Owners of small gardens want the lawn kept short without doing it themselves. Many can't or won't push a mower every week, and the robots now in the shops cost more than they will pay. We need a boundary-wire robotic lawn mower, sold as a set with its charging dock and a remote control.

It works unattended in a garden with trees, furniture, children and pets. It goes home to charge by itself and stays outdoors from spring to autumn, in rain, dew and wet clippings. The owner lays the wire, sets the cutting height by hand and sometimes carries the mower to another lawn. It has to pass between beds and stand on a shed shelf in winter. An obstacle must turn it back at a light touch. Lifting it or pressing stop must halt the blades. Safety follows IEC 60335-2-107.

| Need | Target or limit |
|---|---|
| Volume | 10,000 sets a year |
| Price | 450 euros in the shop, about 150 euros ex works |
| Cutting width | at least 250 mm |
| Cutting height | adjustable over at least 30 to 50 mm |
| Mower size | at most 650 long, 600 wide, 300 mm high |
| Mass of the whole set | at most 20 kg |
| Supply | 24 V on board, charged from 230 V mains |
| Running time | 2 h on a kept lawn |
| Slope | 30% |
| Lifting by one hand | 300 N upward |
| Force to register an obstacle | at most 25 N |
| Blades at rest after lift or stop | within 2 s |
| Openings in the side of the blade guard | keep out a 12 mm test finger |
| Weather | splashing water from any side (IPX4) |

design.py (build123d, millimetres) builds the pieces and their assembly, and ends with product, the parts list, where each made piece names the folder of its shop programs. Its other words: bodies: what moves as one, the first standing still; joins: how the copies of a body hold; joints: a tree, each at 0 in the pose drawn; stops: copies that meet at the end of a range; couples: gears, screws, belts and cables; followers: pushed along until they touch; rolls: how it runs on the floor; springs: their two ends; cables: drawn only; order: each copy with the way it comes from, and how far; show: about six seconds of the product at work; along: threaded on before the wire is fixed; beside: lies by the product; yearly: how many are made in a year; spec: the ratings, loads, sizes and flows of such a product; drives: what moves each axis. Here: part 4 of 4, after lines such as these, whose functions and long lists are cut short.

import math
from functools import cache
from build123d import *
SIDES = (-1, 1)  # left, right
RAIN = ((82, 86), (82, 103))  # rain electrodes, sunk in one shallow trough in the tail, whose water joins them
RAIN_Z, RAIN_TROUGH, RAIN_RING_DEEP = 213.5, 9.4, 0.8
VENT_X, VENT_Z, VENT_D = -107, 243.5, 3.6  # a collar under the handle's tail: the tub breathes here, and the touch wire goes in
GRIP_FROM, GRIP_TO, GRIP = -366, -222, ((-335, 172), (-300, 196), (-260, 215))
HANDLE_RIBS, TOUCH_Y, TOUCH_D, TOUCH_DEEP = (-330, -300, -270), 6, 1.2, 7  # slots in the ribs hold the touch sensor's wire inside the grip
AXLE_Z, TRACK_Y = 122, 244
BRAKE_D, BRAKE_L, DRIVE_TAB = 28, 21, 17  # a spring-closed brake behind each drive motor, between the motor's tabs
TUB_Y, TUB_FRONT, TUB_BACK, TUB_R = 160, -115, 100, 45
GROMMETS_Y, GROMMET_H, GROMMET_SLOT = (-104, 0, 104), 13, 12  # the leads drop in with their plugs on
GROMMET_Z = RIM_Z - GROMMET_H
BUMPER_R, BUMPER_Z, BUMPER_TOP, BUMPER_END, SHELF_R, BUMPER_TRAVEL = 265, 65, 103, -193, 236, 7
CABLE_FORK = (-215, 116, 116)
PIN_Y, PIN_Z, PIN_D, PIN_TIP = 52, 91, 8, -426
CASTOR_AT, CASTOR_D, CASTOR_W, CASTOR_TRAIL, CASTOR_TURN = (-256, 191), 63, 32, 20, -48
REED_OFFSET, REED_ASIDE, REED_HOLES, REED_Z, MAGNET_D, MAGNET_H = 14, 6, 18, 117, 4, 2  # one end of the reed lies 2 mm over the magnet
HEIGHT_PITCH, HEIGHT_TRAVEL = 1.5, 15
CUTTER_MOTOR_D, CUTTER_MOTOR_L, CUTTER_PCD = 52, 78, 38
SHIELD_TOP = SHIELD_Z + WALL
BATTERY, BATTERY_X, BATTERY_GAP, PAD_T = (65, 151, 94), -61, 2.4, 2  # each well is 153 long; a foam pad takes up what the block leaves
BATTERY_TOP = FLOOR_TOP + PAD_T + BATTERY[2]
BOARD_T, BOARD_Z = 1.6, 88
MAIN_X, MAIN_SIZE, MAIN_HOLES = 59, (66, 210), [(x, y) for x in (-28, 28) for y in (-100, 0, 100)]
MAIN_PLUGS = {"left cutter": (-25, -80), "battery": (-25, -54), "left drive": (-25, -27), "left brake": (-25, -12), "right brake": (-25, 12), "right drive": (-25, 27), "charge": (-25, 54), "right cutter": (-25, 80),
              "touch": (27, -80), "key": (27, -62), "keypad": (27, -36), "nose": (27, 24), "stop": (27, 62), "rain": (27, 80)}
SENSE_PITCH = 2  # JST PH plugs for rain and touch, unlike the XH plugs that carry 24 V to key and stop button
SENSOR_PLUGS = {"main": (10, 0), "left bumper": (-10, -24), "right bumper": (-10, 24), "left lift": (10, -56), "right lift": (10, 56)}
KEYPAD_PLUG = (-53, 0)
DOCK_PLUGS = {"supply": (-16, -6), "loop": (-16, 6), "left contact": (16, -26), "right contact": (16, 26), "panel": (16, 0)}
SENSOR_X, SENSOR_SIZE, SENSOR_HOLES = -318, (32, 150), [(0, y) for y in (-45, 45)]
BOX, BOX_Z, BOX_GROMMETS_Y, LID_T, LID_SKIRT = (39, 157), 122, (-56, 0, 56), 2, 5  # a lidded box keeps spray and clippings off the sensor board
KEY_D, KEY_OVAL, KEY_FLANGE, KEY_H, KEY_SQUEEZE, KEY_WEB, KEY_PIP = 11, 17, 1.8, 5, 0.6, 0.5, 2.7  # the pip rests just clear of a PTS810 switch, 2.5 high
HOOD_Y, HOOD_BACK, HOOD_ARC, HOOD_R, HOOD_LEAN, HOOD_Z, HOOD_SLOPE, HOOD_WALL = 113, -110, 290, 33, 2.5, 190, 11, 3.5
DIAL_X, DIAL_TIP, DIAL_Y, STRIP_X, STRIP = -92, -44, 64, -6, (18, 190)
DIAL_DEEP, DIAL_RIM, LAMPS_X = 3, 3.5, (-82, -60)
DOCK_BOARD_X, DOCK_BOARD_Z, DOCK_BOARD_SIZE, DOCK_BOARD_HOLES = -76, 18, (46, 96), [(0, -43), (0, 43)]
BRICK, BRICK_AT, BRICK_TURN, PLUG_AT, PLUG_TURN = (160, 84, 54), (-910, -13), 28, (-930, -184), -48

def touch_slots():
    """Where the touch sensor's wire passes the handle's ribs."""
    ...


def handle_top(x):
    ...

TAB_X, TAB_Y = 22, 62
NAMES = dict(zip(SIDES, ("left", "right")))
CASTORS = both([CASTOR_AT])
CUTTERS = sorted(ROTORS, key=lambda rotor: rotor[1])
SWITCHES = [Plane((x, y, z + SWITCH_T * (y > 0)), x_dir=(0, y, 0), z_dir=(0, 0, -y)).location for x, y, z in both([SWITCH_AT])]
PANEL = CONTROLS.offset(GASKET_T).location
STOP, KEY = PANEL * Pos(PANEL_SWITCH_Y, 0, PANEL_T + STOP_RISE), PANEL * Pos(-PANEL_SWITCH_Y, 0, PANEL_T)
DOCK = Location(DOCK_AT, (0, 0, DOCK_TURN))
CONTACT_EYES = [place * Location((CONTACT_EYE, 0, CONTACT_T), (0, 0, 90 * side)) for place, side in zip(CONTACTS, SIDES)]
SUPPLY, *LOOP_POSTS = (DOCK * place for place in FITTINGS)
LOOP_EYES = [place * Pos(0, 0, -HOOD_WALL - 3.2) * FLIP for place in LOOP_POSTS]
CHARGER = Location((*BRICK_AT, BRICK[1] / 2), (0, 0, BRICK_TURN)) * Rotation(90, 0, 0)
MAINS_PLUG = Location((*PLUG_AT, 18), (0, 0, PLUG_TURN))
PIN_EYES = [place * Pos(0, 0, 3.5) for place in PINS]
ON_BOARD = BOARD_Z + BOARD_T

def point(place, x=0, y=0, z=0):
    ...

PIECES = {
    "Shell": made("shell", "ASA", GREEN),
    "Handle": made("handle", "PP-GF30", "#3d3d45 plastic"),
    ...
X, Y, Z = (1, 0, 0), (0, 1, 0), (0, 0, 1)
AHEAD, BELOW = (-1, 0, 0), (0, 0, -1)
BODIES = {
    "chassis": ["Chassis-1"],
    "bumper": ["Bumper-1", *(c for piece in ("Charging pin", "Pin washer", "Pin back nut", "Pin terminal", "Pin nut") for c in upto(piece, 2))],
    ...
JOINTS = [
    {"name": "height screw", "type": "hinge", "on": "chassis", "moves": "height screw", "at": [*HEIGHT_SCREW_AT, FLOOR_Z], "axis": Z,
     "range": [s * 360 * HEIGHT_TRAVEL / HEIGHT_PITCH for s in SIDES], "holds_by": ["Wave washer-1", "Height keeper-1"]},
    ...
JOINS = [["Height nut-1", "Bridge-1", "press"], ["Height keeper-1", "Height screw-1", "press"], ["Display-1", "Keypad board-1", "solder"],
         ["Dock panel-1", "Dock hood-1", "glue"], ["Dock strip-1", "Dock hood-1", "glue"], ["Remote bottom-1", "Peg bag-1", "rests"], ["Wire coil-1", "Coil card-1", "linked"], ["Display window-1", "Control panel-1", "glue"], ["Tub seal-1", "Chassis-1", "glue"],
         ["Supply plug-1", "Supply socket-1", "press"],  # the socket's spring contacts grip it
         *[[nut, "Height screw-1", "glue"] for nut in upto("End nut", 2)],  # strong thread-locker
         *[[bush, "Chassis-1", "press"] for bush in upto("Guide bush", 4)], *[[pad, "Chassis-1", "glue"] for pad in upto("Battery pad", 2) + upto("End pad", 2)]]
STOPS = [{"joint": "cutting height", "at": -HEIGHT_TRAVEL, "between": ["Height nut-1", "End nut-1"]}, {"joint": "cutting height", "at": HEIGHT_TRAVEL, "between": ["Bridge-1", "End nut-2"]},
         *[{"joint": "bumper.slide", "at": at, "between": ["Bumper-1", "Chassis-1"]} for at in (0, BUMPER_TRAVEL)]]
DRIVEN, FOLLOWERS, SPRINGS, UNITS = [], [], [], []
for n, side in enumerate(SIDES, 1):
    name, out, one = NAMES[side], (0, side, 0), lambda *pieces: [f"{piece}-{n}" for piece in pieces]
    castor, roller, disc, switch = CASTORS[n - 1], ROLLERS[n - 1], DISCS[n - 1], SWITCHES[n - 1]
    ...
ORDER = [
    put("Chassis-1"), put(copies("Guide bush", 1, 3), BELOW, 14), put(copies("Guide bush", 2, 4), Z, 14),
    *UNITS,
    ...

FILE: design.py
def cable(d, finish, *corners, bend=12, starts_on="chassis"):
    """A lead along straight runs with rounded corners; its first run may ride on a body that moves."""
    corners = [Vector(*corner) for corner in corners]
    through, last = [], len(corners) - 2
    for k, (a, b) in enumerate(zip(corners, corners[1:])):
        run, long = (b - a).normalized(), (b - a).length
        cut = min(bend, long if k in (0, last) else long / 2)
        ends = [a + run * (cut if k else 0), b - run * (cut if k < last else 0)]
        for at in ends[:1 + ((ends[1] - ends[0]).length > 0.1)]:
            through.append(["chassis" if k else starts_on, [round(v, 2) for v in at], [round(v, 4) for v in run]])
    return {"d": d, "finish": finish, "through": through}


def into(board_x, plugs, name, offset=0, high=24):
    """Down into a plug on the main or the sensor board."""
    x, y = plugs[name]
    return (board_x + x, y + offset, ON_BOARD + high), (board_x + x, y + offset, ON_BOARD + 5)


def into_dock(name, high=24):
    """Down into a plug on the dock's board."""
    x, y = DOCK_PLUGS[name]
    return [point(DOCK, DOCK_BOARD_X + x, y, DOCK_BOARD_Z + BOARD_T + z) for z in (high + 5, 5)]


def into_terminal(name, offset, high):
    """Down behind the dock's board, and forward into a screw terminal."""
    x, y = DOCK_PLUGS[name]
    return [point(DOCK, DOCK_BOARD_X + x - back, y + offset, DOCK_BOARD_Z + BOARD_T + z) for back, z in ((11, high), (11, 4), (4.5, 4))]


def over_batteries(y, dy=0, dz=0):
    """Through the grommet at y, and back over the batteries."""
    return (TUB_FRONT - 14, y + dy, GROMMET_Z - 6.6 + dz), (TUB_FRONT + 32, y + dy, GROMMET_Z + 13.4 + dz), (0, y + dy, GROMMET_Z + 13.4 + dz)


def out_of_box(y, dy=0, dz=0, run=12):
    """From inside the sensor box, back through the grommet at y."""
    return [(SENSOR_X + BOX[0] / 2 + x, y + dy, BOX_Z - GROMMET_H + dz) for x in (-9.5, run)]


def service_loop(lane):
    """Slack that lies over the batteries, so that the shell can stand beside the chassis while its leads are plugged in."""
    return (-78 + lane, 112 - lane, 203), (-78 + lane, -112 + lane, 203), (-20 - lane, -112 + lane, 200), (-20 - lane, 40, 200)


RED, DARK, WHITE, SHEATH = "red plastic", "black plastic", "white plastic", "#4a4e55 rubber"
POLES = ((-2, DARK), (2, RED))
TAB_Z, TAB_END, GUARD_X = BATTERY_TOP + 3.6, (BATTERY[1] + BATTERY_GAP) / 2 + TAB_Y - 3, BRICK[0] / 2 + 15
TURNS = 6
LOOPS = [(-903 + (132 + 30 * t) * math.cos(a), -35 - (100 + 24 * t) * math.sin(a), 15 - 12.7 * t) for t, a in ((k / (8 * TURNS), k * math.pi / 4) for k in range(1, 8 * TURNS - 1))]

# Rails
#   VBAT  24 V from two 12 V 7 Ah blocks in series, through a 10 A fuse on the main board; 1.5 mm2 leads with insulated receptacles
#   VM    VBAT behind the 16 A motor relay: about 2.5 A on a kept lawn, 8 A with all motors at their rating, and 16 A for a moment with all four at their limits.
#         Key switch and stop button lie in series with the relay's coil; when it drops out, three more relays take all four motors off their bridges and short them.
#         The stop also clears a latch that puts all four bridges to sleep: nothing runs again until the button is out and start is pressed. The controller reads the button and VM
#   +5V   from VBAT through the key switch and a step-down converter, 0.3 A: controller, receiver, keypad, display, sensor board
#   CHG   29.8 V 2 A, then 28 V float, from the charger through dock, contacts and pins; the controller ends the charge with a MOSFET, by voltage and temperature;
#         a diode, whose drop the charger allows for, and a bleed resistor keep the pins dead
# Loads and inputs
#   drive motors    2 A rated, one H-bridge each, limited to 3.3 A, whose current signal shows a blocked wheel; 0.75 mm2 pairs to "left drive" and "right drive"
#   drive brakes    on VM, so that they close when its relay drops out; 5 W each to open, then half the voltage holds them; thin pairs to "left brake" and "right brake"
#   cutter motors   2 A rated, one H-bridge each, limited to 5 A, with current signal; 0.75 mm2 pairs with a loop for the height travel, to "left cutter" and "right cutter"
#   bumper switches, lift sensors and the two wire coils: on the sensor board, which an 8-core cable joins to "nose"
#   keypad and display: I2C, four wires to "keypad"; key switch to "key"; stop button to "stop"; rain electrodes to "rain"; the capacitive sensor's wire in the grip to "touch"
#   dock: 5 m cord from the charger to its socket and on to "supply"; its board feeds the contacts, the panel's lamps and the two posts of the boundary loop
CABLES = [
    cable(2.8, WHITE, *[(BATTERY_X - TAB_X, y, z) for y, z in ((-TAB_END, TAB_Z), (15 - TAB_END, TAB_Z), (40 - TAB_END, TAB_Z + 1), (TAB_END - 40, TAB_Z + 1), (TAB_END - 15, TAB_Z), (TAB_END, TAB_Z))]),
    *[cable(2.8, finish, (BATTERY_X + TAB_X, side * TAB_END, TAB_Z), (BATTERY_X + TAB_X, side * 112, TAB_Z), (0, side * 70, TAB_Z), *into(MAIN_X, MAIN_PLUGS, "battery", pole, 75))
      for side, (pole, finish) in zip(SIDES, POLES)],
    cable(4, SHEATH, into(SENSOR_X, SENSOR_PLUGS, "main")[1], out_of_box(0)[0], (-222, 0, BOX_Z - GROMMET_H), (-168, 0, GROMMET_Z - 24), *over_batteries(0), *into(MAIN_X, MAIN_PLUGS, "nose", high=90)),
    *[cable(1.2, finish, point(PANEL, KEYPAD_PLUG[0], core, -KEY_H - BOARD_T - 5), point(PANEL, KEYPAD_PLUG[0], core, -36 - core), (62 - core, -44 + core, ON_BOARD + 26), *into(MAIN_X, MAIN_PLUGS, "keypad", core, 26))
      for core, finish in zip((-3.75, -1.25, 1.25, 3.75), (DARK, RED, WHITE, WHITE))],
    *[cable(1.4, finish, point(place, 0, 2 * pole, -deep), point(place, 0, 2 * pole, -deep - 12 - pole), (57 - pole, MAIN_PLUGS[name][1], 126 + pole), *into(MAIN_X, MAIN_PLUGS, name, 0.6 * pole, 36 + pole), bend=8)
      for name, place, deep in (("stop", STOP, 34), ("key", KEY, 32)) for pole, finish in POLES],
    *[cable(1.4, WHITE, (x - 16, y, RAIN_Z - 8.9), (x - 40, y, RAIN_Z - 8.9), *service_loop(2 * s), (40, 80 + s * SENSE_PITCH / 2, 190), *into(MAIN_X, MAIN_PLUGS, "rain", s * SENSE_PITCH / 2, 28)) for (x, y), s in zip(RAIN, SIDES)],
    cable(TOUCH_D, WHITE, (-350, TOUCH_Y, handle_top(-350) - TOUCH_DEEP), *touch_slots(), *[(x, TOUCH_Y + 0.6, handle_top(x) - TOUCH_DEEP) for x in (-235, -205, -170)], (-135, 3, VENT_Z + 1.5),
          (VENT_X, 0, VENT_Z + 1.8), (VENT_X, 0, 222), (-88, 60, 208), *service_loop(-5), (30, 20, 190), (50, -60, 180), *into(MAIN_X, MAIN_PLUGS, "touch", high=28), bend=4),
    cable(4.5, SHEATH, point(CHARGER, GUARD_X, 0, BRICK[2] / 2), point(CHARGER, GUARD_X + 45, 0, BRICK[2] / 2), *LOOPS, (-806, 62, 12), point(SUPPLY, z=72), point(SUPPLY, z=36), bend=60),
    *[cable(1.8, finish, point(SUPPLY, 0, 1.5 * pole, -18), point(SUPPLY, 0, 1.5 * pole, -28 + pole), *into_terminal("supply", 1.25 * pole, 22 + pole), bend=6) for pole, finish in POLES],
    *[cable(1.8, finish, point(eye, 16.5, 0, 2.2), point(eye, 25 + pole, 0, 2.2), point(DOCK, -70 - pole, 90, 36 - pole), point(DOCK, -92 - pole, 60, 36 - pole), *into_terminal("loop", 1.25 * pole, 16 - pole), bend=6) for eye, (pole, finish) in zip(LOOP_EYES, ((-2, RED), (2, DARK)))],
    cable(5.5, DARK, point(CHARGER, -GUARD_X, 0, BRICK[2] / 2), point(CHARGER, -GUARD_X - 45, 0, BRICK[2] / 2), (-1050, -170, 3), (-960, -250, 3), (-860, -215, 10), (-780, -80, 52), (-790, 90, 50), (-850, 165, 36),
          (-935, 90, 24), (-1020, 36, 22), (-1100, 50, 3), (-1085, -50, 20), point(MAINS_PLUG, -110), point(MAINS_PLUG, -50), bend=60),
    cable(2, SHEATH, point(DOCK, DIAL_X + 22, 0, HOOD_Z - 14.5 - DIAL_DEEP), point(DOCK, DIAL_X + 22, 0, 110), *into_dock("panel", high=45)),
]
for n, side in enumerate(SIDES):
    name, (x, y), (castor_x, castor_y), (fork_x, fork_y, fork_z) = NAMES[side], CUTTERS[n], CASTORS[n], CABLE_FORK
    top, grommet = SHIELD_TOP + CUTTER_MOTOR_L + 6, side * GROMMETS_Y[-1]
    for (pole, finish), s in zip(POLES, SIDES):
        drive_y, tab_x = MAIN_PLUGS[f"{name} drive"][1] + side * pole, x + s * CUTTER_MOTOR_D / 3
        CABLES += [
            cable(2.2, finish, (s * DRIVE_TAB, side * (TUB_Y - 123), AXLE_Z), (s * DRIVE_TAB, drive_y, AXLE_Z), *[(-DRIVE_TAB, drive_y, AXLE_Z + 18)] * (s < 0),  # one lead passes over the brake
                  *into(MAIN_X, MAIN_PLUGS, f"{name} drive", side * pole, AXLE_Z - ON_BOARD + 18 * (s < 0)), bend=8),
            cable(1.2, finish, (pole, side * (TUB_Y - 117 - BRAKE_L), AXLE_Z), (pole, MAIN_PLUGS[f"{name} brake"][1] + 0.6 * side * pole, AXLE_Z),
                  *into(MAIN_X, MAIN_PLUGS, f"{name} brake", 0.6 * side * pole, AXLE_Z - ON_BOARD), bend=5),
            cable(2.2, finish, (tab_x, y, top), (tab_x, y, top + 24), (x - 22 + 2 * pole, side * 92 + pole, top + 24), (-165 + side * -8, grommet + 0.8 * pole, top + 12), *over_batteries(grommet, 0.65 * pole, 0.8),
                  *into(MAIN_X, MAIN_PLUGS, f"{name} cutter", pole, 90), starts_on="carrier", bend=14),
            cable(1.2, finish, point(SWITCHES[n], -3.6 + 2.2 * pole, -9.3, 3.2), point(SWITCHES[n], -3.6 + 2.2 * pole, -13, 3.2), (-222, side * (168 + pole), 100), (-250, side * (122 + 0.6 * pole), 106),
                  (-270, side * (70 + 0.6 * pole), 107), *out_of_box(side * BOX_GROMMETS_Y[-1], 0.6 * pole, -1.5)[::-1], *into(SENSOR_X, SENSOR_PLUGS, f"{name} bumper", 0.6 * pole, 18), bend=5),
        ]
    CABLES += [
        cable(2.2, POLES[n][1], point(PIN_EYES[n], 16.5, 0, 2.2), point(PIN_EYES[n], 25, 0, 2.2), (-374, side * 29, PIN_Z), (-358, side * 60, 108), (-341, side * 96, 109), (-305, side * 112, 110),
              (-250, side * fork_y, fork_z - 6), (fork_x + 20, side * fork_y, fork_z - 6),
              (-150, grommet + side * 6, 150), *over_batteries(grommet, 0, -1.3), *into(MAIN_X, MAIN_PLUGS, "charge", POLES[n][0], 88), starts_on="bumper", bend=14),
        cable(2.4, SHEATH, (castor_x, castor_y - side * (14 + REED_ASIDE), REED_Z + 3), (castor_x, side * 125, REED_Z + 3), (-268, side * 74, 110.5),
              *out_of_box(side * BOX_GROMMETS_Y[-1], 0, 1.2)[::-1], into(SENSOR_X, SENSOR_PLUGS, f"{name} lift")[1], bend=8),
        cable(2.2, POLES[n][1], point(CONTACT_EYES[n], 16.5, 0, 2.2), point(CONTACT_EYES[n], 36, 0, 2.2), *into_dock(f"{name} contact")),
    ]
SHOW_RUN = 400


def castors(heading, run):
    """Both castors trailing at that heading, after they have rolled so far."""
    return {f"{name} castor {joint}": angle for name in NAMES.values() for joint, angle in (("swivel", heading - CASTOR_TURN), ("wheel", round(math.degrees(2 * run / CASTOR_D))))}


product = {
    "name": "Robot lawn mower with charging dock and remote control",
    "yearly": 10000,
    "pieces": PIECES,
    "bodies": BODIES,
    "joins": JOINS,
    "joints": JOINTS,
    "stops": STOPS,
    "couples": [{"follows": "cutting height", "drive": "height screw", "ratio": -HEIGHT_PITCH / 360, "between": ["Height nut-1", "Height screw-1"]}],
    "followers": FOLLOWERS,
    "springs": SPRINGS,
    "drives": DRIVEN,
    "rolls": {"along": AHEAD, "wheels": [["left wheel", "Tyre-1"], ["right wheel", "Tyre-2"]]},
    "cables": CABLES,
    "order": ORDER,
    "beside": ["Dock plate-1", "Charger-1", "Mains plug-1", "Wire coil-1", "Wire turns-1", "Peg bag-1", "Pegs-1"],
    "show": [
        {"move": {"key": 90, "height screw": 3600, **castors(180, 0)}, "seconds": 1.2},
        {"move": {"roll": -SHOW_RUN, "left cutter": -2880, "right cutter": -2880, **castors(180, SHOW_RUN)}, "seconds": 2, "steady": True},
        {"move": {"left cutter": -3600, "right cutter": -3600, **castors(0, SHOW_RUN)}, "seconds": 0.5, "steady": True},
        {"move": {"roll": 0, "left cutter": -6480, "right cutter": -6480, **castors(0, 2 * SHOW_RUN)}, "seconds": 2, "steady": True},
        {"move": {"bumper.slide": BUMPER_TRAVEL}, "seconds": 0.4},
    ],
    "spec": {
        "grams": 17600,
        "volts": 24,
        "run_hours": 2,  # at the 2.5 A that it draws on a kept lawn
        "work": [{"drive": "height screw", "by": "hand", "out": "cutting height", "travel": 2 * HEIGHT_TRAVEL, "newtons": 22}],
        "loads": [{"on": "Handle-1", "newtons": 300, "way": Z, "at": [GRIP[-1][0], 0, GRIP[-1][1]]}],  # twice the mower's weight, for the jerk of lifting
    },
}
